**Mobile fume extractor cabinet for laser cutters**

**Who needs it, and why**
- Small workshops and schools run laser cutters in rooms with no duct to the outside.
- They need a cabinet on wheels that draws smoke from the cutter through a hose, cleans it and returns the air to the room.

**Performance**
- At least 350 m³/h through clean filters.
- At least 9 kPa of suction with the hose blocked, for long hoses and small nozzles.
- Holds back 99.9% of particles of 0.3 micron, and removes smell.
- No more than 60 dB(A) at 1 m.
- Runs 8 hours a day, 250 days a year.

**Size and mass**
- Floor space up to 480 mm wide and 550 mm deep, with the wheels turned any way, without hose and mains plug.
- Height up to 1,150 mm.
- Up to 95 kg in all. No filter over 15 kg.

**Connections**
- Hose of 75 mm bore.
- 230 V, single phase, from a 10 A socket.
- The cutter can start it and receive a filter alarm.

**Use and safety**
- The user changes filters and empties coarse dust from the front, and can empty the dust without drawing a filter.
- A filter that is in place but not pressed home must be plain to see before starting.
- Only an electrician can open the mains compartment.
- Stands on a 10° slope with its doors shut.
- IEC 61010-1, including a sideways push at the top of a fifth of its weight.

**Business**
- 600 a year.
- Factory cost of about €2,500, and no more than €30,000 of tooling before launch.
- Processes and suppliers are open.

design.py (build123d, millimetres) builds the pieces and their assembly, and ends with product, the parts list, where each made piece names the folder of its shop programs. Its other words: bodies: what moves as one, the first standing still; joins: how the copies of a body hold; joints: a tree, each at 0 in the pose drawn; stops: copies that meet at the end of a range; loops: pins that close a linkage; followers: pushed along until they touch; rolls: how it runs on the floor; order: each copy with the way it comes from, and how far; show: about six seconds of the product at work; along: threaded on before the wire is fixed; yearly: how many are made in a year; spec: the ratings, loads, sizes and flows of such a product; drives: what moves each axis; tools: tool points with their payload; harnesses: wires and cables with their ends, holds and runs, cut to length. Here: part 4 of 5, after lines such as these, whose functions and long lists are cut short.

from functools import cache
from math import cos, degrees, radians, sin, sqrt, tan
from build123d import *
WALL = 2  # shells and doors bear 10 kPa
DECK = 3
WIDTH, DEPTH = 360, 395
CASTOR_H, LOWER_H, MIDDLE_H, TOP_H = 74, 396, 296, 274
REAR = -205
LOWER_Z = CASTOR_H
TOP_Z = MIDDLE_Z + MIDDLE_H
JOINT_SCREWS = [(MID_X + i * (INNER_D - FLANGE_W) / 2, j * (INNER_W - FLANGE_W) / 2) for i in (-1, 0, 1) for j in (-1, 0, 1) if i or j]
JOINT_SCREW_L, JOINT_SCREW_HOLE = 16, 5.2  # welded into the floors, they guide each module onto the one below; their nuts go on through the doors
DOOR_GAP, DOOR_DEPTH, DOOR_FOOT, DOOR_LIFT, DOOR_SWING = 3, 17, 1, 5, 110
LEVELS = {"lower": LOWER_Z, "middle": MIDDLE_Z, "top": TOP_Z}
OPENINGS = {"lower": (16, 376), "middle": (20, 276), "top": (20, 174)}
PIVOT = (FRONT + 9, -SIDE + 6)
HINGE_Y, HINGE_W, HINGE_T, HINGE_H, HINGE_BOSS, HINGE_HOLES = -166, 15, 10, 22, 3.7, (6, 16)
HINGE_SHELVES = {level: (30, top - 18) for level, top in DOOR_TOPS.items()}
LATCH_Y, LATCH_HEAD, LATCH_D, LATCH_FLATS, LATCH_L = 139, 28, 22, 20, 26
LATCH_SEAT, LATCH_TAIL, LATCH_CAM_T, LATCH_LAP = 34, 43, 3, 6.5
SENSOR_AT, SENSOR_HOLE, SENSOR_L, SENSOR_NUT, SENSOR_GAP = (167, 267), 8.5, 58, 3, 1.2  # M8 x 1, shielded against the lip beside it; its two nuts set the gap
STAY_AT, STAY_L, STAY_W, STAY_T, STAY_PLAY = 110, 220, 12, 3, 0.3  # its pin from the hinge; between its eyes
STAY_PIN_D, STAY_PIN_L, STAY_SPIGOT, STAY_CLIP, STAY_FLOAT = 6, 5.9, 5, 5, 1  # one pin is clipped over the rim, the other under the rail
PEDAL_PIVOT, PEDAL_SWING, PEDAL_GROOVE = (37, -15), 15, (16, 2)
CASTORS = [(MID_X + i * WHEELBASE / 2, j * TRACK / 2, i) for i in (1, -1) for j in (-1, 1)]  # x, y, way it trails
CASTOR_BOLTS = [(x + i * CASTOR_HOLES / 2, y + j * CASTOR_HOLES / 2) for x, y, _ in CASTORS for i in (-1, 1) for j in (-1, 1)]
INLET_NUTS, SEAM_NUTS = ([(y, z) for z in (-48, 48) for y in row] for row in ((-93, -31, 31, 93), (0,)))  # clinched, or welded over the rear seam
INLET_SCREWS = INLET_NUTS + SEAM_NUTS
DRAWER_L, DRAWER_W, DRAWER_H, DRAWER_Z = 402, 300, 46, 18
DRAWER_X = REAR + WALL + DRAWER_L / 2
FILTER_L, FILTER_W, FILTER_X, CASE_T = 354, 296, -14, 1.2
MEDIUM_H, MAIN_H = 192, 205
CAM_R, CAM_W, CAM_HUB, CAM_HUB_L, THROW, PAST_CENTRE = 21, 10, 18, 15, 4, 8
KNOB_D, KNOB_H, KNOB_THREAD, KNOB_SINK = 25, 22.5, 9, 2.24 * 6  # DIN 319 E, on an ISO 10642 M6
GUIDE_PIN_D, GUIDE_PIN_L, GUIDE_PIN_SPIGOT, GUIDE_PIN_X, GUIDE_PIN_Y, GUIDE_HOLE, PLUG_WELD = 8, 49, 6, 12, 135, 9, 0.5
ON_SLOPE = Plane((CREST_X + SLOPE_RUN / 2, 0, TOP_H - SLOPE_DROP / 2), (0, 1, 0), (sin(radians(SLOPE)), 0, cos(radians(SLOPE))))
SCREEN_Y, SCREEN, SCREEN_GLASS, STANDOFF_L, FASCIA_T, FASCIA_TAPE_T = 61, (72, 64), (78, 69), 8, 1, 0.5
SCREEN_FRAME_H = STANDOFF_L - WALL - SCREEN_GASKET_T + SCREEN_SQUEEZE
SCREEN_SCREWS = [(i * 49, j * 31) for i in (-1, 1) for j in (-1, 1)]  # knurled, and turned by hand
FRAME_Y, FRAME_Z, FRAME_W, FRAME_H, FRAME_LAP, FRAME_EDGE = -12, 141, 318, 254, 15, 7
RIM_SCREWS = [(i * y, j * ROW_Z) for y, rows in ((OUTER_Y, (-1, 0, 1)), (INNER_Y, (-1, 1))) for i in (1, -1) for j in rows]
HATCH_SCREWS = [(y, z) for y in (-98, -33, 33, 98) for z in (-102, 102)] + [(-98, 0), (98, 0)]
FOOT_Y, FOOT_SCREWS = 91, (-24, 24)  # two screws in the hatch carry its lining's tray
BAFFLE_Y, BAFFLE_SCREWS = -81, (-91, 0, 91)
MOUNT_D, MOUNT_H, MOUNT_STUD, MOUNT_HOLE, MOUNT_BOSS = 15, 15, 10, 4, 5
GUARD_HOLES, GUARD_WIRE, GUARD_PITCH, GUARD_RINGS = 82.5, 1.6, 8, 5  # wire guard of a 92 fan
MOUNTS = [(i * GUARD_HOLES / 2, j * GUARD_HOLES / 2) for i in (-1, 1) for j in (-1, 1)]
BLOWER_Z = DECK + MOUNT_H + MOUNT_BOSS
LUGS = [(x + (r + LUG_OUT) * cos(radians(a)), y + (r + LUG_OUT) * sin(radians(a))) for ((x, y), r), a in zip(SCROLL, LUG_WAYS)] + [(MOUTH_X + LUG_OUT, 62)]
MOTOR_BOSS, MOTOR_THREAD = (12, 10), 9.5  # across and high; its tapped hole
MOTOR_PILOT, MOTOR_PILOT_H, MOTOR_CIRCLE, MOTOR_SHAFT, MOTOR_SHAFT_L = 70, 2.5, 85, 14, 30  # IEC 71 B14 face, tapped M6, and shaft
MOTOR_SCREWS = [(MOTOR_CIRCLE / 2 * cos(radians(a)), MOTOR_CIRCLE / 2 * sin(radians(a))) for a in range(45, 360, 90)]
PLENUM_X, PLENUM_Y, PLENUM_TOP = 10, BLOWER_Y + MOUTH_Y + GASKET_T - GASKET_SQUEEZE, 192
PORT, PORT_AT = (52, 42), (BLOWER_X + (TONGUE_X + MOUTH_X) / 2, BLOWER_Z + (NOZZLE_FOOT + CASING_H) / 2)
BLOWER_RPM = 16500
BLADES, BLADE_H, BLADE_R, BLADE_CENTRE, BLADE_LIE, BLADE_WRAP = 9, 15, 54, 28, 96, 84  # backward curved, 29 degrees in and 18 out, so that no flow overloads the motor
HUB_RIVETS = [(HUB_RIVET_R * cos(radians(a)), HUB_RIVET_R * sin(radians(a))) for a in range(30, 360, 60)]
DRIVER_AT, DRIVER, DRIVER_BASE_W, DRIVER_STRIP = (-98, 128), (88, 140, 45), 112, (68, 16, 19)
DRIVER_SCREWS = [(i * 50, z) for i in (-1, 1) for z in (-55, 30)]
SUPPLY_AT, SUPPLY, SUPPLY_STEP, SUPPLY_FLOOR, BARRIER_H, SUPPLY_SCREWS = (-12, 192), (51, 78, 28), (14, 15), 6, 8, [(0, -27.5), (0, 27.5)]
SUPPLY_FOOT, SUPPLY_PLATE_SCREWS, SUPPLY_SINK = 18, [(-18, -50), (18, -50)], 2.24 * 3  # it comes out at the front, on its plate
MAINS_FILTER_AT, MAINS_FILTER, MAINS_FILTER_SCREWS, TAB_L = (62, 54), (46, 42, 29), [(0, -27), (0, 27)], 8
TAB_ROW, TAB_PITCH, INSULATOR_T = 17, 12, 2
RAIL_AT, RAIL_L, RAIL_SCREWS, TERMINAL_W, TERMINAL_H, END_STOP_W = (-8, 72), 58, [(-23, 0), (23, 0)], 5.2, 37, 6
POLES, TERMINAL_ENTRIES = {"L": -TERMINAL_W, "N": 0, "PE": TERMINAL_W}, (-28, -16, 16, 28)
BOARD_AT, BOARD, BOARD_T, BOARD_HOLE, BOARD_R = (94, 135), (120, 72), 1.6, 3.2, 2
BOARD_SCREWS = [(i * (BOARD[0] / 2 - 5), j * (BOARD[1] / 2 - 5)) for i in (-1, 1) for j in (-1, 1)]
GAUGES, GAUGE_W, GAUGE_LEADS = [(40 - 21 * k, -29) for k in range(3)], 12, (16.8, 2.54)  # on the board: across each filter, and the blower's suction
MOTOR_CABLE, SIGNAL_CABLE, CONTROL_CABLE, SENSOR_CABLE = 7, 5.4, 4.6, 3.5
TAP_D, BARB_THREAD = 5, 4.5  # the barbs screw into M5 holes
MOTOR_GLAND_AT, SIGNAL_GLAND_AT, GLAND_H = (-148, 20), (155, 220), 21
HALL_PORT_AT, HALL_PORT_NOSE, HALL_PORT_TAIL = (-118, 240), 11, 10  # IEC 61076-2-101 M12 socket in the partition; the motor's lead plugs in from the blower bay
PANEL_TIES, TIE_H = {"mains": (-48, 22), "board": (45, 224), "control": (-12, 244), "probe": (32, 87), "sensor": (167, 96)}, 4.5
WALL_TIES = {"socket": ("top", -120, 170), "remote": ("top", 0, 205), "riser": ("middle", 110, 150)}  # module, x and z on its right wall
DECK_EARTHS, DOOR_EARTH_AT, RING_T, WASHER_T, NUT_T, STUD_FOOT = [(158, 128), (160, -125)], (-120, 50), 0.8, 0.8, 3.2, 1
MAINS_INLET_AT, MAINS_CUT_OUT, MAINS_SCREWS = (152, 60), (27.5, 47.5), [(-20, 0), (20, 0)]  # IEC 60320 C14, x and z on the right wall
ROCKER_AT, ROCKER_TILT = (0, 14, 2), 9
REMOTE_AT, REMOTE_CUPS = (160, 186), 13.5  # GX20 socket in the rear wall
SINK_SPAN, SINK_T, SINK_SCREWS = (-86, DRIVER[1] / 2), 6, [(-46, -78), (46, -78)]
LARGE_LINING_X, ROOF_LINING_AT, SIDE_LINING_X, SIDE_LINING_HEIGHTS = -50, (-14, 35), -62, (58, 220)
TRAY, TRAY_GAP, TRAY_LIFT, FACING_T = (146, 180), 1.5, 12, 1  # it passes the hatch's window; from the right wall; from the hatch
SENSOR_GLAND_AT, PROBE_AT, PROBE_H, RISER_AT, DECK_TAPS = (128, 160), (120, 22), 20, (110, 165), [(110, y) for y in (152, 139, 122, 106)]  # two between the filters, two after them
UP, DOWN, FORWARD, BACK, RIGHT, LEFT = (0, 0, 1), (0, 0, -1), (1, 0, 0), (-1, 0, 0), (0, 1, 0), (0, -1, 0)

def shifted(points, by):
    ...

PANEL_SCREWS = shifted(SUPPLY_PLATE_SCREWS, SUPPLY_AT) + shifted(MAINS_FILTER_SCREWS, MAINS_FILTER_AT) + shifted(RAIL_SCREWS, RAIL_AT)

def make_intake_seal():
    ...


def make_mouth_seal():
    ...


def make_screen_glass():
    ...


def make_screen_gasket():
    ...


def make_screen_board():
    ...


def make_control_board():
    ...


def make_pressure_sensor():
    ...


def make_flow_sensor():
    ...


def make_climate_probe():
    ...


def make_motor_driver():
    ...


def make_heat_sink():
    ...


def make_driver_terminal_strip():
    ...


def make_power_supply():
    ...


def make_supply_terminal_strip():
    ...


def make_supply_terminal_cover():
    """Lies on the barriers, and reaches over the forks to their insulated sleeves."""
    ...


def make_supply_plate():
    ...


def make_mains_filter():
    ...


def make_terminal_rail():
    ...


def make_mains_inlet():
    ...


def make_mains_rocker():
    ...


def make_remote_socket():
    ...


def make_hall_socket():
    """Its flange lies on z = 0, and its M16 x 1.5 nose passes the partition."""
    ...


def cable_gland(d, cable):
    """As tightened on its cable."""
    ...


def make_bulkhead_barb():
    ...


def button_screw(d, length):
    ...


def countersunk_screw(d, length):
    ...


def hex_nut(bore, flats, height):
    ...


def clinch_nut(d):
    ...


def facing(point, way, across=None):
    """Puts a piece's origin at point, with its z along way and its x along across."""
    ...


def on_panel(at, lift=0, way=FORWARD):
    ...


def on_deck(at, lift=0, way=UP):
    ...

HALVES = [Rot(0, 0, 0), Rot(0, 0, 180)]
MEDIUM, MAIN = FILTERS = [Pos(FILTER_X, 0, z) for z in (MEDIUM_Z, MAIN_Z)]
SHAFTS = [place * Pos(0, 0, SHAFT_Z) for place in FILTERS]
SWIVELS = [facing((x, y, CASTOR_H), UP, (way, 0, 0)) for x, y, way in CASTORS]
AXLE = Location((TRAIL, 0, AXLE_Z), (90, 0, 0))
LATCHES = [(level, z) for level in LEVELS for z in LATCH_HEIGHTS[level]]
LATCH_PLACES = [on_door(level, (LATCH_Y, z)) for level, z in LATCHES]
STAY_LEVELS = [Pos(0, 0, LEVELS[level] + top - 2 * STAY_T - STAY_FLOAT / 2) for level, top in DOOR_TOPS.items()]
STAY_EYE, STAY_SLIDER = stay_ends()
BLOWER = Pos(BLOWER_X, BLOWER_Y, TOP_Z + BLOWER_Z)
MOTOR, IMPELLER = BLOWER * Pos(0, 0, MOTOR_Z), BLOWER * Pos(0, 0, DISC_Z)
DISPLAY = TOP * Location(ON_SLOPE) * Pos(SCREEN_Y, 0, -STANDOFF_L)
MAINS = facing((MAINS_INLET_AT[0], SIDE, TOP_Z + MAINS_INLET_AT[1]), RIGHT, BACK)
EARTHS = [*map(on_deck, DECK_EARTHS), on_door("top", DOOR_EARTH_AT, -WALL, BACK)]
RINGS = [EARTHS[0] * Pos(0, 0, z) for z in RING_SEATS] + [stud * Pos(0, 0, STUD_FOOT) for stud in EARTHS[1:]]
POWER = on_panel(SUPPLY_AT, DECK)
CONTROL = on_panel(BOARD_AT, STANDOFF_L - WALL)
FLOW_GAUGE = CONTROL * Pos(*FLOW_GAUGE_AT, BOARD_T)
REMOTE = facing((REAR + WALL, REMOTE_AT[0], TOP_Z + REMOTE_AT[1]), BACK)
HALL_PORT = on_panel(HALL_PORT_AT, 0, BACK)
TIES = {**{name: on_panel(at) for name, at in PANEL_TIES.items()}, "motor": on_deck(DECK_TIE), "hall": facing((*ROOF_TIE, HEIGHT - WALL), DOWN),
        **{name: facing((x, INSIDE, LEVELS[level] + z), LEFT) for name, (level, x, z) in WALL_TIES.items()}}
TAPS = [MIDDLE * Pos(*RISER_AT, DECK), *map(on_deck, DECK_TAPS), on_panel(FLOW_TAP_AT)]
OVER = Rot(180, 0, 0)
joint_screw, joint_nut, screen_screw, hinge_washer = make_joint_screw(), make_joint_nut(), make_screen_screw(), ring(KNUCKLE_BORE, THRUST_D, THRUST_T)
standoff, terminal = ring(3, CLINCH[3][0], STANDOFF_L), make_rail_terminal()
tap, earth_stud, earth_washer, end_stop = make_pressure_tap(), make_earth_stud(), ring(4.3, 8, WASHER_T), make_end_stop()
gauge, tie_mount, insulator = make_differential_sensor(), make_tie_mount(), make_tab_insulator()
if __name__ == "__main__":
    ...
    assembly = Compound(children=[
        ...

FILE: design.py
        *[BLOWER * Pos(*at, -BLOWER_Z - GUARD_WIRE) * OVER * button_screw(4, 8) for at in MOUNTS],  # Mount screw
        BLOWER * Pos(0, 0, DECK - BLOWER_Z) * make_intake_seal(),  # Intake seal-1
        facing((PORT_AT[0], PLENUM_Y, TOP_Z + PORT_AT[1]), LEFT) * make_mouth_seal(),  # Mouth seal-1

        DISPLAY * make_screen_glass(),  # Screen glass-1
        DISPLAY * make_screen_board(),  # Screen board-1
        DISPLAY * Pos(0, 0, SCREEN_FRAME_H) * make_screen_gasket(),  # Screen gasket-1
        *[DISPLAY * Pos(*at, STANDOFF_L) * OVER * standoff for at in SCREEN_SCREWS],  # Screen standoff
        *[DISPLAY * Pos(*at, -BOARD_T) * OVER * screen_screw for at in SCREEN_SCREWS],  # Screen screw
        CONTROL * make_control_board(),  # Control board-1
        *[CONTROL * Pos(*at, BOARD_T) * gauge for at in GAUGES[:-1]],  # Differential sensor
        CONTROL * Pos(*GAUGES[-1], BOARD_T) * make_pressure_sensor(),  # Pressure sensor-1
        FLOW_GAUGE * make_flow_sensor(),  # Flow sensor-1
        *[on_panel(at, -WALL) * standoff for at in shifted(BOARD_SCREWS, BOARD_AT)],  # Board standoff
        *[on_panel(at, STANDOFF_L - WALL + BOARD_T) * button_screw(3, 5) for at in shifted(BOARD_SCREWS, BOARD_AT)],  # Board screw
        on_panel(DRIVER_AT) * make_motor_driver(),  # Motor driver-1
        on_panel(DRIVER_AT) * make_driver_terminal_strip(),  # Driver terminal strip-1
        *[on_panel(at, DECK) * button_screw(4, 12) for at in shifted(DRIVER_SCREWS, DRIVER_AT)],  # Driver screw
        on_panel(DRIVER_AT, -WALL) * make_heat_sink(),  # Heat sink-1
        *[on_panel(at) * button_screw(4, 8) for at in shifted(SINK_SCREWS, DRIVER_AT)],  # Heat sink screw
        on_panel(SUPPLY_AT) * make_supply_plate(),  # Supply plate-1
        POWER * make_power_supply(),  # Power supply-1
        POWER * make_supply_terminal_strip(),  # Supply terminal strip-1

        POWER * make_supply_terminal_cover(),  # Supply terminal cover-1
        on_panel(MAINS_FILTER_AT) * make_mains_filter(),  # Mains filter-1
        *[on_panel(MAINS_FILTER_AT, MAINS_FILTER[2]) * Pos(side * TAB_ROW, TAB_PITCH / 2) * insulator for side in (1, -1)],  # Tab insulator
        on_panel(RAIL_AT) * make_terminal_rail(),  # Terminal rail-1
        on_panel(RAIL_AT) * Pos(POLES["L"], 0) * terminal,  # Live terminal-1
        on_panel(RAIL_AT) * Pos(POLES["N"], 0) * terminal,  # Neutral terminal-1
        on_panel(RAIL_AT) * Pos(POLES["PE"], 0) * terminal,  # Earth terminal-1
        *[on_panel(RAIL_AT) * half * Pos((len(POLES) * TERMINAL_W + END_STOP_W) / 2, 0) * end_stop for half in HALVES],  # End stop
        *[on_panel(at, DECK if k < len(SUPPLY_PLATE_SCREWS) else 1) * button_screw(4, 8) for k, at in enumerate(PANEL_SCREWS)],  # Panel screw
        *[on_panel(at, -WALL, BACK) * clinch_nut(4) for at in PANEL_SCREWS],  # Panel nut
        *[on_panel(at, 0, BACK) * countersunk_screw(3, 6) for at in shifted(SUPPLY_SCREWS, SUPPLY_AT)],  # Supply screw
        on_panel(MOTOR_GLAND_AT, -WALL, BACK) * cable_gland(16, MOTOR_CABLE),  # Motor gland-1
        on_panel(MOTOR_GLAND_AT) * hex_nut(16, 19, 2.8),  # Motor gland nut-1
        on_panel(SIGNAL_GLAND_AT, -WALL, BACK) * cable_gland(12, SIGNAL_CABLE),  # Signal gland-1
        on_panel(SIGNAL_GLAND_AT) * hex_nut(12, 15, 2.8),  # Signal gland nut-1
        HALL_PORT * make_hall_socket(),  # Hall socket-1
        HALL_PORT * Pos(0, 0, WALL) * hex_nut(16, 19, 2.8),  # Hall socket nut-1
        *[place * tie_mount for place in TIES.values()],  # Tie mount
        *[place * earth_stud for place in EARTHS],  # Earth stud
        *[place * Pos(0, 0, RING_T) * earth_washer for place in RINGS],  # Earth washer
        *[place * Pos(0, 0, RING_T + WASHER_T) * hex_nut(4, 7, NUT_T) for place in RINGS],  # Earth nut
        MAINS * make_mains_inlet(),  # Mains inlet-1
        MAINS * Location(ROCKER_AT, (0, -ROCKER_TILT, 0)) * make_mains_rocker(),  # Mains rocker-1
        *[MAINS * Pos(*at, 3) * countersunk_screw(3, 8) for at in MAINS_SCREWS],  # Mains inlet screw
        *[MAINS * Pos(*at, -WALL) * OVER * clinch_nut(3) for at in MAINS_SCREWS],  # Mains inlet nut
        REMOTE * make_remote_socket(),  # Remote socket-1
        facing((REAR, REMOTE_AT[0], TOP_Z + REMOTE_AT[1]), BACK, UP) * hex_nut(20, 23, 2),  # Remote socket nut-1
        on_deck(SENSOR_GLAND_AT) * cable_gland(12, SENSOR_CABLE),  # Sensor gland-1
        on_deck(SENSOR_GLAND_AT, -DECK, DOWN) * hex_nut(12, 15, 2.8),  # Sensor gland nut-1
        on_deck(PROBE_AT) * make_climate_probe(),  # Climate probe-1
        on_deck(PROBE_AT, -DECK, DOWN) * hex_nut(12, 15, 2.8),  # Probe nut-1
        on_deck(RISER_AT) * make_bulkhead_barb(),  # Bulkhead barb-1
        *[place * tap for place in TAPS],  # Pressure tap
    ])


# ---------------------------------------------------------------- pieces

def made(material, finish, *names, **more):
    return {name: {"folder": name.lower().replace(" ", "_"), "material": material, "finish": finish, **more} for name in names}


def standard(size, *names):
    return {name: {"bought": size} for name in names}


def bought(name, what, material, finish, grams, *threads, **more):
    return {name: {"bought": what, "material": material, "finish": finish, "grams": grams, **({"threads": list(threads)} if threads else {}), **more}}


def thread(male, d, start, end, at=(0, 0), pitch=None):
    return {"male": male, "d": d, "pitch": pitch or PITCH[d], "from": [*at, start], "to": [*at, end]}


PITCH = {3: 0.5, 4: 0.7, 5: 0.8, 6: 1, 8: 1.25}
SHEET, PLATE, STRONG_PLATE, ZINC = "steel DC01", "mild steel S235", "structural steel S355", "zinc steel"
CAST_ALLOY, HARD_ALLOY, SOFT_ALLOY, PROFILE_ALLOY, SHROUD_ALLOY = (f"aluminium {grade}" for grade in ("A356", "6061-T6", "5052-H32", "6063-T6", "7075-T6"))
ACETAL, RESIN = "acetal (POM)", "cast polyurethane"
GREY, SLATE, DARK, TEAL, ORANGE = (f"{colour} paint" for colour in ("#a4a6aa", "#5f6164", "#303234", "#55bcbc", "#c9783f"))
FOAM, BLACK = "#3a3b3d plastic", "black plastic"
BRAKE_CASTOR = "swivel castor with brake, 52 x 22 polyurethane, plate 60 x 60, 50 kg"
LATCH = "quarter-turn latch 22 x 26, sealed, 8 mm triangular insert, cranked cam"
SERVICE_LATCH = "quarter-turn latch 22 x 26, sealed, 5 mm double-bit insert, cranked cam"
SENSOR = "inductive sensor M8, flush, 2 mm, PNP 24 V, with lead"
MOTOR_UNIT = f"brushless motor 310 V 1100 W, {BLOWER_RPM} rpm, 60 square, IEC 71 B14 face, with Hall sensors, thermal switch and leads"  # its signal lead is ordered with a moulded M12 plug
DRIVER_UNIT = "brushless motor driver 230 V 1100 W, power factor corrected, isolated run and 0-10 V inputs"
SUPPLY_UNIT = "enclosed power supply 230 V to 24 V 25 W, with terminal cover"
SUPPRESSOR = "mains interference suppressor 250 V 10 A, 6.3 tabs"
SCREEN_UNIT = "touch screen module 4 inch, UART, 5 V 1.5 W"
MAINS_UNIT = "IEC appliance inlet with two-pole switch and fuse T8A, C14, 250 V 10 A, screwed"  # bought with inlet, fuse and switch linked
REMOTE_UNIT = "round panel socket GX20, 8 pins with solder cups, 5 A"
HALL_UNIT = "panel socket M12, A-coded, 8 poles, screened, rear mounted M16 x 1.5, with 0.25 mm2 leads, 2 A"
MOTOR_GLAND = "EMC cable gland M16 x 1.5, brass, for cable 5 to 9"
SIGNAL_GLAND = "EMC cable gland M12 x 1.5, brass, for cable 3 to 6.5"
SENSOR_GLAND = "cable gland M12 x 1.5, nylon, for cable 3 to 6.5"
PROBE = "temperature and humidity probe M12, I2C, 3.3 V, with lead"
TERMINAL, NICKELLED = "push-in rail terminal 2.5 mm2 24 A, four conductors", "brass, nickel plated"

PIECES = {
    **made(SHEET, GREY, "Lower shell left", "Lower shell right", "Middle shell left", "Middle shell right", "Top shell left", "Top shell right",
           "Lower lip", "Middle lip", "Top lip", "Floor collar", "Deck collar", "Dust guide", "Drawer runner", "Clamp beam", "Roof", "Soffit",
           "Partition", "Plenum", "Lower door", "Middle door", "Top door", "Inlet plate", "Outlet cover", "Lever fence"),
    **made(PLATE, GREY, "Base plate", "Silencer tube", "Inlet spigot", "Middle floor", "Blower deck", "Joint flange", "Hinge knuckle", "Stay rail", "Filter guide"),
    **made(SHEET, SLATE, "Dust drawer", "Drawer pull", "Rear frame", "Service hatch", "Sound baffle", "Lining tray", "Lining grille", "Tray foot"),
    **made(PROFILE_ALLOY, "aluminium", "Hinge block", "Heat sink"),
    **made(SHEET, ZINC, "Cradle"),
    **made(PLATE, ZINC, "Guide pin", "Clamp shaft", "Clamp lever", "Supply plate"),
    **made(STRONG_PLATE, GREY, "Door stay", "Stay pin", "Outrigger"),
    **made(ACETAL, BLACK, "Clamp cam"),
    **made(SHEET, ORANGE, "Medium case front", "Medium case rear"),
    **made(SHEET, TEAL, "Main case front", "Main case rear", "Carbon grille"),
    **made(SHEET, ORANGE, "Medium filter grille", folder="filter_grille"),
    **made(SHEET, TEAL, "Main filter grille", folder="filter_grille"),
    **made(SHEET, ORANGE, "Medium filter handle", folder="filter_handle"),
    **made(SHEET, TEAL, "Main filter handle", folder="filter_handle"),
    **made("felt", "white plastic", "Filter fleece", "Filter pad"),  # lofty polyester fleece
    **made("felt", BLACK, "Lining facing"),  # bonded acoustic fleece
    **made(RESIN, "#e6dcc0 plastic", "F9 potting", "H14 potting", "Grille potting", "Rivet potting"),
    **made("foam", FOAM, "Inlet gasket", "Joint tape", "Lower door gasket", "Middle door gasket", "Top door gasket", "Intake seal",
           "Mouth seal", "Large lining", "Side lining", "Hatch lining", "Fascia tape", "Screen gasket",
           "Potting dam", "Potting kerb"),  # seals, dams and kerb of closed-cell EPDM, linings of open-cell polyurethane
    **made("foam", "#c2ad88 plastic", "Filter gasket"),
    **made("PC", BLACK, "Fascia"),
    **made(CAST_ALLOY, DARK, "Blower casing"),
    **made(SOFT_ALLOY, "aluminium", "Impeller blade", set=True),
    **made(PLATE, GREY, "Blower lid"),
    **made(HARD_ALLOY, "aluminium", "Motor plate", "Impeller hub", "Impeller disc"),
    **made(SHROUD_ALLOY, "aluminium", "Impeller shroud"),
    **made("FR4", "green plastic", "Control board"),

    **bought("Brake castor plate", BRAKE_CASTOR, ZINC, ZINC, 95),
    **bought("Brake castor fork", BRAKE_CASTOR, ZINC, "#46484b paint", 95),
    **bought("Brake castor axle", BRAKE_CASTOR, ZINC, "chrome", 10),
    **bought("Brake castor wheel", BRAKE_CASTOR, "PA6", "#242527 plastic", 50),
    **bought("Brake pedal", BRAKE_CASTOR, ZINC, "#46484b paint", 30),
    **bought("Latch housing", LATCH, "zinc", "chrome", 45, thread(True, LATCH_D, 0, -LATCH_L, pitch=1.5)),
    **bought("Latch nut", LATCH, ZINC, ZINC, 8, thread(False, LATCH_D, 0, -4, pitch=1.5)),
    **bought("Latch spindle", LATCH, "zinc", "chrome", 38, thread(True, 8, -LATCH_SEAT, -LATCH_TAIL)),
    **bought("Latch cam", LATCH, ZINC, ZINC, 14),
    **bought("Service latch housing", SERVICE_LATCH, "zinc", "chrome", 45, thread(True, LATCH_D, 0, -LATCH_L, pitch=1.5)),
    **bought("Service latch nut", SERVICE_LATCH, ZINC, ZINC, 8, thread(False, LATCH_D, 0, -4, pitch=1.5)),
    **bought("Service latch spindle", SERVICE_LATCH, "zinc", "chrome", 38, thread(True, 8, -LATCH_SEAT, -LATCH_TAIL)),
    **bought("Service latch cam", SERVICE_LATCH, ZINC, ZINC, 14),
    **bought("Latch seal", "flat sealing ring 22 x 28 x 1.5, NBR", "rubber NBR", "black rubber", 0.4),
    **bought("Hinge pin", "grooved pin ISO 8745 5 x 35, half length taper grooved, zinc plated", ZINC, ZINC, 5.4),
    **bought("Hinge washer", "thrust washer 5.3 x 7.5 x 1, brass", "brass C260", "brass", 0.2),
    **bought("Door sensor", SENSOR, NICKELLED, "nickel", 14, thread(True, 8, 0, -45, pitch=1)),
    **bought("Sensor nut", SENSOR, NICKELLED, "nickel", 2.4, thread(False, 8, 0, SENSOR_NUT, pitch=1)),
    **bought("Motor case", MOTOR_UNIT, "aluminium and steel", "white paint", 1500, *(thread(False, 6, 0, MOTOR_THREAD, at) for at in MOTOR_SCREWS)),
    **bought("Motor shaft", MOTOR_UNIT, "steel C45", "steel", 200, thread(False, 5, -MOTOR_SHAFT_L, 13 - MOTOR_SHAFT_L)),
    **bought("Impeller key", "parallel key DIN 6885 A 5 x 5 x 16", "steel C45", "steel", 3),
    **bought("Impeller washer", "shaft end washer 5.3 x 20 x 3", ZINC, ZINC, 6.9),
    **bought("Impeller screw", "socket cap screw M5 x 16, left-hand thread", "bolt steel 23MnB4", "blackened steel", 3.8,
             thread(True, 5, 0, -16)),
    **bought("Inlet spacer", "distance ring 4.3 x 8 x 2, steel", ZINC, ZINC, 0.6),
    **bought("Plate washer", "large washer ISO 7093 M5 x 15", ZINC, ZINC, 1.2),
    **bought("Blower mount", "bonded rubber mount 15 x 15, M4 stud 10 and M4 hole 4 deep", "rubber and steel", BLACK, 7.6,
             thread(False, 4, 0, MOUNT_HOLE), thread(True, 4, MOUNT_H, MOUNT_H + MOUNT_STUD)),
    **bought("Intake guard", "wire finger guard for a 92 fan, holes 82.5", ZINC, "chrome", 16),
    **bought("F9 filter pack", "mini-pleat filter pack F9, glass fibre, 12 m2", "glass-fibre paper", "#e8d2a8 plastic", 1500),
    **bought("H14 filter pack", "mini-pleat HEPA filter pack H14, glass fibre, 4 m2", "glass-fibre paper", "white plastic", 600),
    **bought("Carbon filter bed", "activated carbon filter pellets 4 mm, 12.4 litres", "activated carbon", BLACK, 6800),
    **bought("Handle rivet", "sealed blind rivet ISO 15973 4 x 8, aluminium", "aluminium AlMg3.5", "aluminium", 0.5, set=True),
    **bought("Clamp bush", "dry-running flanged bush 12 E10 x 14 x 9", "filled pa6 with solid lubricant", "dark grey plastic", 0.8),
    **bought("Clamp knob", "ball knob with brass insert DIN 319 E25, M6, black", "bakelite", BLACK, 13.3, thread(False, 6, 0, KNOB_THREAD)),
    **bought("Spring pin", "spring pin ISO 8752 4 x 18", "spring steel", "oiled spring steel", 1.1),
    **bought("Screen glass", SCREEN_UNIT, "glass", "#b4ecf8 plastic", 60),
    **bought("Screen board", SCREEN_UNIT, "FR4", "green plastic", 30),
    **bought("Motor driver", DRIVER_UNIT, "aluminium", DARK, 720),
    **bought("Driver terminal strip", DRIVER_UNIT, "PA6-GF30 V0", "green plastic", 30),
    **bought("Power supply", SUPPLY_UNIT, "aluminium", "aluminium", 160, *(thread(False, 3, 0, 4, at) for at in SUPPLY_SCREWS)),
    **bought("Supply terminal strip", SUPPLY_UNIT, "PA6-GF30 V0", BLACK, 10),
    **bought("Supply terminal cover", SUPPLY_UNIT, "PC V0", "clear", 1.3),
    **bought("Mains filter", SUPPRESSOR, ZINC, "nickel", 108),
    **bought("Tab insulator", SUPPRESSOR, "PA6-GF30 V0", BLACK, 1),
    **bought("Terminal rail", "DIN rail EN 60715 35 x 7.5", ZINC, ZINC, 20),
    **bought("Live terminal", TERMINAL, "PA6-GF30 V0", "light grey plastic", 11),
    **bought("Neutral terminal", f"{TERMINAL}, blue", "PA6-GF30 V0", "#2f62b8 plastic", 11),
    **bought("Earth terminal", f"{TERMINAL}, earthed to the rail", "PA6-GF30 V0", "#8fb52e plastic", 15),
    **bought("End stop", "end bracket for a 35 rail, 6 wide", "PA6-GF30 V0", "light grey plastic", 5),
    **bought("Tie mount", "self-adhesive cable tie mount 19 x 19", "PA6", "white plastic", 0.8),
    **bought("Pressure sensor", "gauge pressure sensor MPXV7025GP, 25 kPa either way, 5 V", "PPS-GF40", BLACK, 1.5),
    **bought("Differential sensor", "differential pressure sensor MPXV5004DP, 3.9 kPa, 5 V", "PPS-GF40", BLACK, 1.9),
    **bought("Flow sensor", "gauge pressure sensor MPXV5004GC6U, 3.9 kPa, 5 V", "PPS-GF40", BLACK, 1.2),
    **bought("Climate probe", PROBE, "PA6", BLACK, 9, thread(True, 12, 0, -8, pitch=1.5)),
    **bought("Probe nut", PROBE, "PA6", BLACK, 0.5, thread(False, 12, 0, 2.8, pitch=1.5)),
    **bought("Mains inlet", MAINS_UNIT, "PA6", BLACK, 28),
    **bought("Mains rocker", MAINS_UNIT, "PC", "red plastic", 1.5),
    **bought("Remote socket", REMOTE_UNIT, "zinc alloy, nickel plated", "nickel", 19.5, thread(True, 20, 0, 13, pitch=1)),
    **bought("Remote socket nut", REMOTE_UNIT, NICKELLED, "nickel", 2.4, thread(False, 20, 0, 2, pitch=1)),
    **bought("Hall socket", HALL_UNIT, NICKELLED, "nickel", 18, thread(True, 16, 0, HALL_PORT_NOSE, pitch=1.5)),
    **bought("Hall socket nut", HALL_UNIT, NICKELLED, "nickel", 2.7, thread(False, 16, 0, 2.8, pitch=1.5)),
    **bought("Motor gland", MOTOR_GLAND, NICKELLED, "nickel", 24, thread(True, 16, 0, -8, pitch=1.5)),
    **bought("Motor gland nut", MOTOR_GLAND, NICKELLED, "nickel", 2.7, thread(False, 16, 0, 2.8, pitch=1.5)),
    **bought("Signal gland", SIGNAL_GLAND, NICKELLED, "nickel", 15, thread(True, 12, 0, -8, pitch=1.5)),
    **bought("Signal gland nut", SIGNAL_GLAND, NICKELLED, "nickel", 2, thread(False, 12, 0, 2.8, pitch=1.5)),
    **bought("Sensor gland", SENSOR_GLAND, "PA6", BLACK, 4, thread(True, 12, 0, -8, pitch=1.5)),
    **bought("Sensor gland nut", SENSOR_GLAND, "PA6", BLACK, 0.5, thread(False, 12, 0, 2.8, pitch=1.5)),
    **bought("Earth washer", "serrated lock washer DIN 6798 A 4.3", "spring steel", ZINC, 0.2),
    **bought("Cover washer", "serrated lock washer DIN 6798 A 4.3", "spring steel", ZINC, 0.2),
    **bought("Seam nut", "hexagon weld nut DIN 929 M4, steel, plain", PLATE, "steel", 1.5, thread(False, 4, 0, 3.5)),
    **bought("Joint screw", "weld screw M5 x 16 with ring projection, steel 4.8, plain", PLATE, "steel", 4.6, thread(True, 5, 0, -JOINT_SCREW_L)),
    **bought("Joint nut", "serrated flange nut M5, class 8, zinc plated, DIN 6923", ZINC, ZINC, 1.8, thread(False, 5, 0, 5)),
    **bought("Screen screw", "knurled thumb screw DIN 464 M3 x 5", ZINC, ZINC, 3.6, thread(True, 3, 0, -5)),
    **bought("Joint washer", "shim ring DIN 988 7 x 13 x 1", ZINC, ZINC, 0.7),
    **bought("Earth stud", "weld stud M4 x 12, ISO 13918 PT, steel 4.8, copper plated", PLATE, "copper plated steel", 1, thread(True, 4, 1, 12)),
    **bought("Pressure tap", "hose barb M5 for 3 mm hose, with sealing ring", "brass C360", "nickel", 2.5, thread(True, TAP_D, 0, -BARB_THREAD)),
    **bought("Bulkhead barb", "bulkhead hose barb M5 for 3 mm hose, with sealing ring", "brass C360", "nickel", 3.5, thread(True, TAP_D, 0, -BARB_THREAD)),

    **standard("ISO7380 M3x5", "Board screw"),
    **standard("ISO7380 M4x8", "Frame screw", "Hatch screw", "Baffle screw", "Tray screw", "Panel screw", "Mount screw", "Heat sink screw"),
    **standard("ISO7380 M4x10", "Inlet screw", "Cover screw"),
    **standard("ISO7380 M4x12", "Lid screw", "Driver screw"),
    **standard("ISO7380 M4x16", "Hinge screw"),
    **standard("ISO7380 M5x10", "Plate screw"),
    **standard("ISO4762 M6x16", "Motor screw"),
    **standard("ISO4017 M6x10", "Castor bolt"),
    **standard("ISO10642 M3x6", "Supply screw"),
    **standard("ISO10642 M3x8", "Mains inlet screw"),
    **standard("ISO10642 M6x12", "Knob screw"),
    **standard("CLINCH M3", "Mains inlet nut"),
    **standard("CLINCH M4", "Inlet nut", "Frame nut", "Cover nut", "Hatch nut", "Baffle nut", "Tray nut", "Hinge nut", "Panel nut"),
    **standard("STANDOFF M3x8", "Screen standoff", "Board standoff"),
    **standard("ISO4035 M8", "Latch cam nut"),
    **standard("ISO4032 M4", "Earth nut"),
    **standard("DIN6799 5", "Stay clip"),
    **standard("DIN6799 6", "Guide clip"),
    **standard("RIVET 4x5", "Hub rivet"),
}


# ---------------------------------------------------------------- bodies, joins and joints

def copies(name, count, batch=0):
    """The names of one batch of copies."""
    return [f"{name}-{batch * count + k + 1}" for k in range(count)]


def joined(names, host, how):
    return [[name, host, how] for name in names]


def hinge(name, on, at, axis, swing=None, **more):
    return {"name": name, "type": "hinge", "on": on, "moves": name, "at": list(at), "axis": list(axis), **({"range": [0, swing]} if swing else {}), **more}


def slide(name, on, at, axis, travel, **more):
    return {"name": name, "type": "slide", "on": on, "moves": name, "at": list(at), "axis": list(axis), "range": list(travel), **more}


def stop(joint, at, *between):
    return {"joint": joint, "at": at, "between": list(between)}


def latch(part, k):
    """A part of the k-th latch; the last one locks the electrics away."""
    return f"Service latch {part}-1" if k == len(LATCHES) and part != "cam nut" else f"Latch {part}-{k}"


def shell_nuts(level, side):
    """The clinch nuts of one half shell."""
    name, places = {"lower": ("Inlet nut", INLET_NUTS), "middle": ("", []), "top": ("Frame nut", RIM_SCREWS)}[level]
    nuts = [nut for nut, (y, _) in zip(copies(name, len(places)), places) if (y > 0) == (side == "right")]
    if side == "left":
        return nuts + copies("Hinge nut", 4, list(LEVELS).index(level))
    return nuts + copies("Mains inlet nut", 2) * (level == "top")


SIDES = ("left", "right")
FLOORS = {"lower": "Base plate-1", "middle": "Middle floor-1", "top": "Blower deck-1"}
DOOR_LATCHES = {level: [k for k, (on, _) in enumerate(LATCHES, 1) if on == level] for level in LEVELS}
UNLATCHED = {level: {f"latch {k}": 90 for k in DOOR_LATCHES[level]} for level in LEVELS}
OPENED = {level: {**UNLATCHED[level], f"{level} door": DOOR_SWING} for level in LEVELS}
FILTER_LEVELS = {"medium": "lower", "main": "middle"}
FILLINGS = {"medium": ["Medium filter grille-1", "Potting dam-1", "Medium filter handle-1", "F9 filter pack-1", "F9 potting-1", "Medium filter grille-2"],
            "main": ["Main filter grille-1", "Potting dam-2", "H14 filter pack-1", "H14 potting-1", "Carbon grille-1", "Filter fleece-1", "Main filter handle-1",
                     *copies("Rivet potting", 2), "Carbon filter bed-1", "Potting dam-3", "Potting kerb-1", "Filter pad-1", "Grille potting-1",
                     "Carbon grille-2"]}  # in the order of fitting
MEDIUM_CASE, MAIN_CASE = ([f"{stage.title()} case {half}-1" for half in ("front", "rear")] for stage in FILTER_LEVELS)
POTTED = {"F9 potting-1": [*MEDIUM_CASE, "Potting dam-1", "F9 filter pack-1", "Medium filter grille-2"],
          "H14 potting-1": [*MAIN_CASE, "Potting dam-2", "H14 filter pack-1", "Carbon grille-1"],
          "Grille potting-1": [*MAIN_CASE, "Potting dam-3", "Potting kerb-1", "Carbon grille-2"], **{cap: MAIN_CASE[:1] for cap in copies("Rivet potting", 2)}}
TERMINALS = {"L": "Live terminal-1", "N": "Neutral terminal-1", "PE": "Earth terminal-1"}
BOARD_SENSORS = [*copies("Differential sensor", 2), "Pressure sensor-1", "Flow sensor-1"]
REAR_FRAME_NUTS = [*copies("Hatch nut", len(HATCH_SCREWS)), "Cover nut-1"]
RISER_BARB, *TAP_BARBS, FLOW_BARB = copies("Pressure tap", len(TAPS))
DECK_BARBS = dict(zip(["Bulkhead barb-1", *TAP_BARBS], map(on_deck, [RISER_AT, *DECK_TAPS])))
TIE_MOUNTS = dict(zip(TIES, copies("Tie mount", len(TIES))))
CASTOR_UNITS = {corner: ("Brake castor", k) for k, corner in enumerate(("front left", "front right", "rear left", "rear right"), 1)}

BODIES = {"cabinet": ["Base plate-1"],
          "blower": ["Motor shaft-1", *(f"Impeller {part}-1" for part in ("hub", "disc", "shroud", "key", "washer", "screw")),
                     *copies("Impeller blade", BLADES), *copies("Hub rivet", len(HUB_RIVETS))],
          "drawer": ["Dust drawer-1", "Drawer pull-1"],
          "mains switch": ["Mains rocker-1"]}
JOINTS = [hinge("blower", "cabinet", MOTOR.position, UP),
          slide("drawer", "cabinet", (DRAWER_X, 0, LOWER_Z + DRAWER_Z), FORWARD, (0, DEPTH + DOOR_DEPTH), comes_out=True, after=OPENED["lower"]),
          hinge("mains switch", "cabinet", (MAINS * Pos(ROCKER_AT)).position, UP, 2 * ROCKER_TILT, holds_by=["Mains rocker-1", "Mains inlet-1"])]
STOPS = [stop("drawer", 0, "Dust drawer-1", "Lower shell left-1")]
FOLLOWERS, LOOPS = [], []

# Shells, floors, flanges, lips, collars, partition, plenum, spigot and filter cases are TIG welded airtight, and dressed flush where a seal lies.
# Other fittings are stitch welded, pins plug welded, studs discharge welded, and the joints' screws projection welded all round.
# Foam and tie mounts are self-adhesive; the filters are potted in polyurethane, on foam dams and up to their upper faces.
JOINS = [
    *joined(["Dust guide-1", "Drawer runner-1"], "Lower shell left-1", "weld"),
    *joined(["Dust guide-2", "Drawer runner-2"], "Lower shell right-1", "weld"),
    *joined(copies("Seam nut", len(SEAM_NUTS)), "Lower shell left-1", "weld"),
    *joined(copies("Outrigger", len(CASTORS)), "Base plate-1", "weld"),
    ["Drawer pull-1", "Dust drawer-1", "weld"],
    ["Inlet spigot-1", "Inlet plate-1", "weld"],
    ["Inlet gasket-1", "Inlet plate-1", "glue"],
    *joined(copies("Floor collar", 2), "Middle floor-1", "weld"),
    *([*copies(collar, 2), "weld"] for collar in ("Floor collar", "Deck collar")),
    *joined([*copies("Deck collar", 2), *copies("Earth stud", 2), "Partition-1", "Plenum-1"], "Blower deck-1", "weld"),
    *joined(["Plenum-1", "Top shell left-1", "Top shell right-1"], "Partition-1", "weld"),
    *joined(["Soffit-1", "Partition-1", "Top shell left-1", "Top shell right-1"], "Roof-1", "weld"),
    *joined(["Top shell left-1", "Top shell right-1"], "Soffit-1", "weld"),
    *joined(["Silencer tube-1", "Top shell right-1"], "Plenum-1", "weld"),
    ["Earth stud-3", "Top door-1", "weld"],
    *joined(copies("Panel nut", len(PANEL_SCREWS)) + copies("Board standoff", 4), "Partition-1", "press"),
    *joined(copies("Screen standoff", 4), "Roof-1", "press"),
    *joined(REAR_FRAME_NUTS, "Rear frame-1", "press"),
    *joined(copies("Baffle nut", len(BAFFLE_SCREWS)), "Sound baffle-1", "press"),
    *joined([*TERMINALS.values(), *copies("End stop", 2)], "Terminal rail-1", "snap"),
    *joined(BOARD_SENSORS, "Control board-1", "solder"),
    *joined(copies("Tie mount", len(PANEL_TIES)), "Partition-1", "glue"),
    [TIE_MOUNTS["motor"], "Blower deck-1", "glue"],
    *([TIE_MOUNTS[name], f"{level.title()} shell right-1", "glue"] for name, (level, *_) in WALL_TIES.items()),
    *joined(["Fascia tape-1", "Large lining-2", TIE_MOUNTS["hall"]], "Roof-1", "glue"),
    ["Fascia-1", "Fascia tape-1", "glue"],
    *joined(copies("Side lining", 2), "Top shell right-1", "glue"),
    ["Large lining-1", "Top shell left-1", "glue"],
    ["Lining facing-1", "Hatch lining-1", "glue"],
    *joined(["Tray foot-1", "Lining grille-1"], "Lining tray-1", "weld"),
    *joined(copies("Tray nut", len(FOOT_SCREWS)), "Tray foot-1", "press"),
    ["Screen gasket-1", "Screen glass-1", "glue"],
    ["Impeller hub-1", "Motor shaft-1", "press"],
    ["Filter fleece-1", "Carbon grille-1", "glue"],
    ["Filter pad-1", "Carbon grille-2", "glue"],
    *([dam, seat, "glue"] for dam, seat in zip(copies("Potting dam", 3), ("Medium filter grille-1", "Main filter grille-1", "Potting kerb-1"))),
    *(join for resin, held in POTTED.items() for join in joined(held, resin, "glue")),
    *(join for disc in ("Impeller disc-1", "Impeller shroud-1") for join in joined(copies("Impeller blade", BLADES), disc, "stake")),
    ["Intake seal-1", "Blower deck-1", "glue"],
    ["Mouth seal-1", "Plenum-1", "glue"],
]

for n, level in enumerate(LEVELS):
    title, leaf, blocks, knuckles = level.title(), f"{level.title()} door-1", copies("Hinge block", 2, n), copies("Hinge knuckle", 2, n)
    link, rail, (eye_pin, slider) = f"Door stay-{n + 1}", f"Stay rail-{n + 1}", copies("Stay pin", 2, n)
    for side in SIDES:
        shell = f"{title} shell {side}-1"
        JOINS += joined([FLOORS[level], *copies(f"{title} lip", 2), rail], shell, "weld") + joined(shell_nuts(level, side), shell, "press")
        if level != "top":
            JOINS += joined([f"Joint flange-{n + 1}", *copies("Clamp beam", 2, n), copies("Filter guide", 2, n)[SIDES.index(side)]], shell, "weld")
    if level != "lower":
        JOINS += joined(copies("Joint screw", len(JOINT_SCREWS), n - 1), FLOORS[level], "weld")
    JOINS += [[f"{title} shell left-1", f"{title} shell right-1", "weld"], [*copies(f"{title} lip", 2), "weld"], [f"{title} door gasket-1", leaf, "glue"],
              *joined(knuckles, leaf, "weld"), *joined([eye_pin, slider], link, "weld"), *([pin, block, "press"] for pin, block in zip(copies("Hinge pin", 2, n), blocks))]
    BODIES[f"{level} door"] = [leaf, f"{title} door gasket-1", *knuckles,
                               *(part for k in DOOR_LATCHES[level] for part in (latch("housing", k), latch("nut", k), f"Latch seal-{k}"))]
    BODIES[f"{level} stay"] = [link, eye_pin, slider, *copies("Stay clip", 2, n)]
    JOINTS += [hinge(f"{level} door", "cabinet", (*PIVOT, LEVELS[level]), DOWN, DOOR_SWING, after=UNLATCHED[level]),
               hinge(f"{level} stay", f"{level} door", STAY_LEVELS[n].position + STAY_EYE, UP)]
    LOOPS.append({"between": ["cabinet", f"{level} stay"], "type": "slot", "at": list(STAY_LEVELS[n].position + STAY_SLIDER), "axis": list(UP), "along": list(RIGHT)})
    STOPS.append(stop(f"{level} door", DOOR_SWING, slider, rail))
    for k in DOOR_LATCHES[level]:
        BODIES[f"latch {k}"] = [latch(part, k) for part in ("spindle", "cam", "cam nut")]
        JOINTS.append(hinge(f"latch {k}", f"{level} door", LATCH_PLACES[k - 1].position, FORWARD, 90, holds_by=[latch("spindle", k), latch("housing", k)]))
BODIES["top door"] += ["Earth stud-3", "Earth washer-4", "Earth nut-4"]

for n, (stage, level) in enumerate(FILTER_LEVELS.items()):
    k, title, clamp, lift = n + 1, stage.title(), f"{stage} clamp", f"{stage} cradle"
    beams, cams, pins = copies("Clamp beam", 2, n), copies("Clamp cam", 2, n), copies("Spring pin", 2, n)
    front, rear = f"{title} case front-1", f"{title} case rear-1"
    BODIES[clamp] = [f"Clamp shaft-{k}", f"Clamp lever-{k}", f"Clamp knob-{k}", f"Knob screw-{k}", *cams, *pins]
    BODIES[lift] = [f"Cradle-{k}", *copies("Guide pin", 4, n), *copies("Guide clip", 4, n)]
    BODIES[f"{stage} filter"] = [front, rear, *FILLINGS[stage], *copies("Handle rivet", 2, n), f"Filter gasket-{k}"]
    BODIES[f"{level} door"].append(f"Lever fence-{k}")
    JOINS += [[f"Joint tape-{k}", f"Joint flange-{k}", "glue"], [f"Clamp lever-{k}", f"Clamp shaft-{k}", "weld"], *joined(pins, f"Clamp shaft-{k}", "press"),
              *([bush, beam, "press"] for bush, beam in zip(copies("Clamp bush", 2, n), beams)), *joined(copies("Guide pin", 4, n), f"Cradle-{k}", "weld"),
              [rear, front, "weld"], [f"Filter gasket-{k}", FILLINGS[stage][-1], "glue"], [f"Lever fence-{k}", f"{level.title()} door-1", "weld"]]
    JOINTS += [hinge(clamp, "cabinet", SHAFTS[n].position, BACK, 180, after=OPENED[level]),
               slide(lift, "cabinet", FILTERS[n].position, UP, (-2 * THROW, 0.1)),
               slide(f"{stage} filter", lift, FILTERS[n].position, FORWARD, (0, DEPTH), comes_out=True, after={**OPENED[level], clamp: 180})]
    STOPS += [stop(clamp, end, f"Clamp lever-{k}", beams[0]) for end in (0, 180)]
    FOLLOWERS.append({"joint": lift, "between": [f"Cradle-{k}", cams[0]], "toward": -1})

for place, (corner, (kind, k)) in zip(SWIVELS, CASTOR_UNITS.items()):
    swivel = f"{corner} swivel"
    BODIES[swivel], BODIES[f"{corner} wheel"] = [f"{kind} fork-{k}", f"{kind} axle-{k}"], [f"{kind} wheel-{k}"]
    JOINTS += [hinge(swivel, "cabinet", place.position, UP), hinge(f"{corner} wheel", swivel, (place * AXLE).position, RIGHT)]
    BODIES[f"{corner} brake"] = [f"Brake pedal-{k}"]
    JOINTS.append(hinge(f"{corner} brake", swivel, (place * Pos(PEDAL_PIVOT[0], 0, PEDAL_PIVOT[1])).position, RIGHT if "front" in corner else LEFT, PEDAL_SWING,
                        holds_by=[f"Brake pedal-{k}", f"{kind} fork-{k}"]))


# ---------------------------------------------------------------- order of assembly

def put(names, *moves):
    """One step; its way is given from the piece's place outward, as a direction and a length in turn."""
    step = {"put": [names] if isinstance(names, str) else names}
    legs = [[round(length * v, 2) for v in way] for way, length in zip(moves[::2], moves[1::2]) if length]
    if len(moves) == 2:
        return {**step, "from": list(moves[0]), "travel": moves[1]}
    return {**step, "path": legs} if legs else step


def unit(name, steps, *moves):
    """Built aside, then put in as one."""
    return [{"group": name, "steps": steps}, put(f"@{name}", *moves)]


def from_front(name, at):
    """A piece of the partition that comes in through the middle of the top door's opening."""
    return put(name, FORWARD, 15, (0, -at[0], sum(OPENINGS["top"]) / 2 - at[1]), 1, FORWARD, 120)


def shell_steps(level):
    steps, n = [], list(LEVELS).index(level)
    for k, (side, way, open_side) in enumerate(zip(SIDES, (LEFT, RIGHT), (RIGHT, LEFT))):
        shell, nuts = f"{level.title()} shell {side}-1", shell_nuts(level, side)
        pressed = [put(batch, inward, 10, open_side, WIDTH) for kind, inward in (("Inlet", FORWARD), ("Frame", FORWARD), ("Hinge", BACK), ("Mains", LEFT))
                   if (batch := [nut for nut in nuts if nut.startswith(kind)])]
        fittings = [f"{name}-{k + 1}" for name in ("Drawer runner", "Dust guide") if level == "lower"]
        if level != "top":
            fittings += [copies("Filter guide", 2, n)[k], *copies("Clamp beam", 2, n) * (side == "left")]
        steps += unit(f"{level} shell {side}", [put(shell), *pressed, *(put(fitting, open_side, WIDTH) for fitting in fittings)], way, WIDTH + 20)
    return steps + [put(lip, FORWARD, 40) for lip in copies(f"{level.title()} lip", 2)] + [put(f"Stay rail-{n + 1}", FORWARD, 40)]


def stacking_steps(n, name, module):
    count = len(JOINT_SCREWS)
    return [put(f"Joint tape-{n + 1}", UP, 20), put(copies("Joint washer", count, n), UP, 20), *unit(name, module, UP, 60),
            *(put(nut, DOWN, 40, LEFT, y / 2, FORWARD, OUT) for nut, (_, y) in zip(copies("Joint nut", count, n), JOINT_SCREWS))]


def clamp_steps(n):
    k, along_pin = n + 1, (0, -round(sin(radians(PAST_CENTRE)), 4), round(cos(radians(PAST_CENTRE)), 4))
    return [*(put(copy, way, free, UP, 40, way, -40, UP, LOWER_H) for name, free in (("Clamp bush", 20), ("Clamp cam", 10))
              for copy, way in zip(copies(name, 2, n), (FORWARD, BACK))),
            *unit(f"clamp shaft {k}", [put(f"Clamp shaft-{k}"), put(f"Clamp lever-{k}", FORWARD, 20),
                                       put(f"Clamp knob-{k}", FORWARD, 20), put(f"Knob screw-{k}", BACK, OUT)], FORWARD, OUT),
            put(copies("Spring pin", 2, n), along_pin, LOWER_H),
            *unit(f"cradle {k}", [put(f"Cradle-{k}"), put(copies("Guide pin", 4, n), DOWN, 20)], UP, GUIDE_PIN_L, FORWARD, OUT),
            put(copies("Guide clip", 4, n), RIGHT, 15, FORWARD, OUT)]


def filter_steps(n, stage):
    steps = [put(f"{stage.title()} case front-1"), put(f"{stage.title()} case rear-1", (-1, 1, 0), FILTER_L)]
    for piece in FILLINGS[stage]:
        if "handle" in piece:
            steps += [put(piece, FORWARD, 30), put(copies("Handle rivet", 2, n), FORWARD, 40)]
        else:
            steps.append({**put(piece), "in_place": "poured"} if piece in POTTED else put(piece, UP, MAIN_H + 20))
    return unit(f"{stage} filter", [*steps, put(f"Filter gasket-{n + 1}", UP, 20)], FORWARD, OUT)

def door_steps(level):
    n, title, latches = list(LEVELS).index(level), level.title(), DOOR_LATCHES[level]
    (eye_pin, slider), (eye_clip, slider_clip) = copies("Stay pin", 2, n), copies("Stay clip", 2, n)
    leaf = [put(f"{title} door-1"), put(copies("Hinge knuckle", 2, n), BACK, 30)]
    leaf += [put(f"Earth {part}", BACK, 30) for part in ("stud-3", "washer-4", "nut-4")] if level == "top" else [put(f"Lever fence-{n + 1}", BACK, 40)]
    leaf += [put(f"{title} door gasket-1", BACK, 40), put([f"Latch seal-{k}" for k in latches], FORWARD, 20)]
    leaf += [put([latch("housing", k), latch("spindle", k)], FORWARD, 60) for k in latches]
    leaf += [put([latch(part, k) for k in latches], BACK, 60) for part in ("nut", "cam", "cam nut")]
    link, hung = unit(f"{level} stay", [put(f"Door stay-{n + 1}"), put(eye_pin, UP, 20), put(slider, DOWN, 20)], UP, STAY_PIN_L, FORWARD, 40)
    swung_out = {"at": list(STAY_LEVELS[n].position + STAY_SLIDER), "axis": list(UP), "angle": 20}
    pins = [put(pin, DOWN, shelf + HINGE_H) for pin, shelf in zip(copies("Hinge pin", 2, n), HINGE_SHELVES[level])]
    return [put(copies("Hinge block", 2, n), FORWARD, 40), put(copies("Hinge screw", 4, n), FORWARD, 40), put(copies("Hinge washer", 2, n), FORWARD, 40),
            link, {**hung, "turn": swung_out}, put(slider_clip, FORWARD, 40),
            *unit(f"{level} door", leaf, UP, DOOR_LIFT - STAY_PLAY, LEFT, LATCH_LAP + 0.3, FORWARD, 80), *pins[::-1], put(eye_clip, FORWARD, 40)]


OUT = DEPTH + 50  # from anywhere inside to clear of the front or the rear
INWARD, OUTWARD = ([round(way * v, 4) for v in ON_SLOPE.z_dir] for way in (-1, 1))

LOWER_MODULE = [
    put("Base plate-1"), *shell_steps("lower"), put(copies("Seam nut", len(SEAM_NUTS)), FORWARD, 20, UP, 20, FORWARD, OUT), put("Joint flange-1", UP, 20),
    put(copies("Outrigger", len(CASTORS)), DOWN, 30),
    *(put([f"{kind} {part}-{k}" for part in ("plate", "fork", "axle", "wheel")] + BODIES[f"{corner} brake"], DOWN, 30) for corner, (kind, k) in CASTOR_UNITS.items()),
    put(copies("Castor bolt", len(CASTOR_BOLTS)), DOWN, CASTOR_H + 20),
    *unit("inlet", [put("Inlet plate-1"), put("Inlet spigot-1", BACK, 20), put("Inlet gasket-1", FORWARD, 20),
                    put(copies("Inlet spacer", len(INLET_SCREWS)), FORWARD, 20)], BACK, 40),
    put(copies("Inlet screw", len(INLET_SCREWS)), BACK, 70), *clamp_steps(0)]

MIDDLE_MODULE = [
    put("Middle floor-1"), put(copies("Joint screw", len(JOINT_SCREWS)), UP, 20), *(put(half, DOWN, 50) for half in copies("Floor collar", 2)), *shell_steps("middle"),
    put("Joint flange-2", UP, 20), put(RISER_BARB, UP, MIDDLE_H + 20), put(TIE_MOUNTS["riser"], LEFT, 40, UP, MIDDLE_H)]

# The impeller is balanced to G2.5 once it is staked and riveted
IMPELLER_UNIT = [
    put("Impeller disc-1"), put(copies("Impeller blade", BLADES), DOWN, 30), put("Impeller shroud-1", DOWN, 30),
    put("Impeller hub-1", UP, 30), put(copies("Hub rivet", len(HUB_RIVETS)), DOWN, 40)]

BLOWER_UNIT = [
    put(["Motor case-1", "Motor shaft-1"]), put("Motor plate-1", DOWN, 50), put(copies("Motor screw", 4), DOWN, 50), put("Blower lid-1", DOWN, 50),
    put(copies("Plate washer", 4), UP, 130), put(copies("Plate screw", 4), UP, 130), put("Impeller key-1", FORWARD, 10, DOWN, 50),
    *unit("impeller", IMPELLER_UNIT, DOWN, 50), *(put(name, DOWN, 50) for name in ("Impeller washer-1", "Impeller screw-1", "Blower casing-1")),
    put(copies("Lid screw", len(LUGS)), UP, 130), put(copies("Blower mount", 4), DOWN, 30)]

ELECTRICS = [
    *unit("screen", [put(["Screen glass-1", "Screen board-1"]), put("Screen gasket-1", OUTWARD, 60)], INWARD, 10, DOWN, 120, FORWARD, 120),
    put(copies("Screen screw", 4), INWARD, 8, DOWN, 120, FORWARD, 120),
    put("Fascia tape-1", OUTWARD, 100), put("Fascia-1", OUTWARD, 100),
    put("Motor gland-1", BACK, 20, UP, 30, RIGHT, 30, BACK, OUT), put("Signal gland-1", BACK, 20, LEFT, 60, BACK, OUT),
    from_front("Motor gland nut-1", MOTOR_GLAND_AT), from_front("Signal gland nut-1", SIGNAL_GLAND_AT),
    from_front("Hall socket-1", HALL_PORT_AT), put("Hall socket nut-1", BACK, OUT),
    *(from_front(TIE_MOUNTS[name], at) for name, at in PANEL_TIES.items()),
    put(TIE_MOUNTS["motor"], UP, 60, RIGHT, 30, BACK, OUT), put(TIE_MOUNTS["hall"], DOWN, 40, BACK, OUT), put(TIE_MOUNTS["remote"], LEFT, 80, BACK, OUT),
    put(["Sensor gland-1", "Climate probe-1", *DECK_BARBS], UP, 50, FORWARD, 15, LEFT, 20, FORWARD, 120),
    put(["Sensor gland nut-1", "Probe nut-1"], DOWN, 40), put(FLOW_BARB, FORWARD, 120),
    put("Heat sink-1", BACK, OUT), put(copies("Heat sink screw", len(SINK_SCREWS)), FORWARD, 120),
    put(["Motor driver-1", "Driver terminal strip-1"], FORWARD, 10, DOWN, 32, RIGHT, 20, FORWARD, 120),
    put(copies("Driver screw", len(DRIVER_SCREWS)), FORWARD, 120),
    {"group": "supply", "steps": [put(["Power supply-1", "Supply terminal strip-1", "Supply terminal cover-1"]), put("Supply plate-1", BACK, 20),
                                  put(copies("Supply screw", len(SUPPLY_SCREWS)), BACK, 20)]},
    from_front("@supply", SUPPLY_AT), put(["Mains filter-1", *copies("Tab insulator", 2)], FORWARD, 15, UP, 20, FORWARD, 120),
    *unit("control", [put("Control board-1"), put(BOARD_SENSORS, FORWARD, 20)], FORWARD, 10, LEFT, 6, FORWARD, 120),
    *unit("terminals", [put("Terminal rail-1"), *(put(block, RIGHT, RAIL_L) for block in ("End stop-2", *TERMINALS.values(), "End stop-1"))], FORWARD, 120),
    put(copies("Panel screw", len(PANEL_SCREWS)) + copies("Board screw", 4), FORWARD, 120),
    put(["Mains inlet-1", "Mains rocker-1"], RIGHT, 50), put(copies("Mains inlet screw", 2), RIGHT, 30),
    *(put(f"Earth {part}-{k}", UP, 30, FORWARD, 120) for k in (1, 2, 3) for part in ("washer", "nut"))]

TOP_MODULE = [
    put("Blower deck-1"), put(copies("Earth stud", 2) + copies("Joint screw", len(JOINT_SCREWS), 1), UP, 20), *(put(half, DOWN, 40) for half in copies("Deck collar", 2)),
    *unit("partition", [put("Partition-1"), put(copies("Panel nut", len(PANEL_SCREWS)) + copies("Board standoff", 4), BACK, 20)], UP, 20),
    *unit("plenum", [put("Plenum-1"), put("Silencer tube-1", BACK, 20)], UP, TOP_H), *shell_steps("top"), put("Soffit-1", FORWARD, 40),
    *unit("roof", [put("Roof-1"), put(copies("Screen standoff", 4), OUTWARD, 100)], UP, 100),
    put("Remote socket-1", FORWARD, 16, LEFT, 60, BACK, 60), put("Remote socket nut-1", BACK, 30),
    put("Large lining-2", DOWN, 40, LEFT, ROOF_LINING_AT[1] - FRAME_Y, BACK, OUT), put("Large lining-1", RIGHT, 100, BACK, OUT),
    put(TIE_MOUNTS["socket"], UP, 40, LEFT, 80, BACK, OUT), put("Side lining-1", LEFT, 100, UP, 30, BACK, OUT), put("Side lining-2", LEFT, 100, DOWN, 30, BACK, OUT),
    put("Intake seal-1", UP, 40, BACK, OUT), put("Mouth seal-1", LEFT, 10, UP, 20, BACK, OUT),
    *ELECTRICS, *unit("blower", BLOWER_UNIT, UP, 11, LEFT, 5, BACK, 40, UP, 17, BACK, OUT), put("Intake guard-1", DOWN, 40), put(copies("Mount screw", 4), DOWN, 40)]

TRAY_UNIT = [
    put("Tray foot-1"), put(copies("Tray nut", len(FOOT_SCREWS)), FORWARD, 20), put("Lining tray-1", FORWARD, 20), put("Lining grille-1", FORWARD, 20),
    *unit("faced lining", [put("Hatch lining-1"), put("Lining facing-1", FORWARD, 20)], RIGHT, TRAY[0] + 10)]
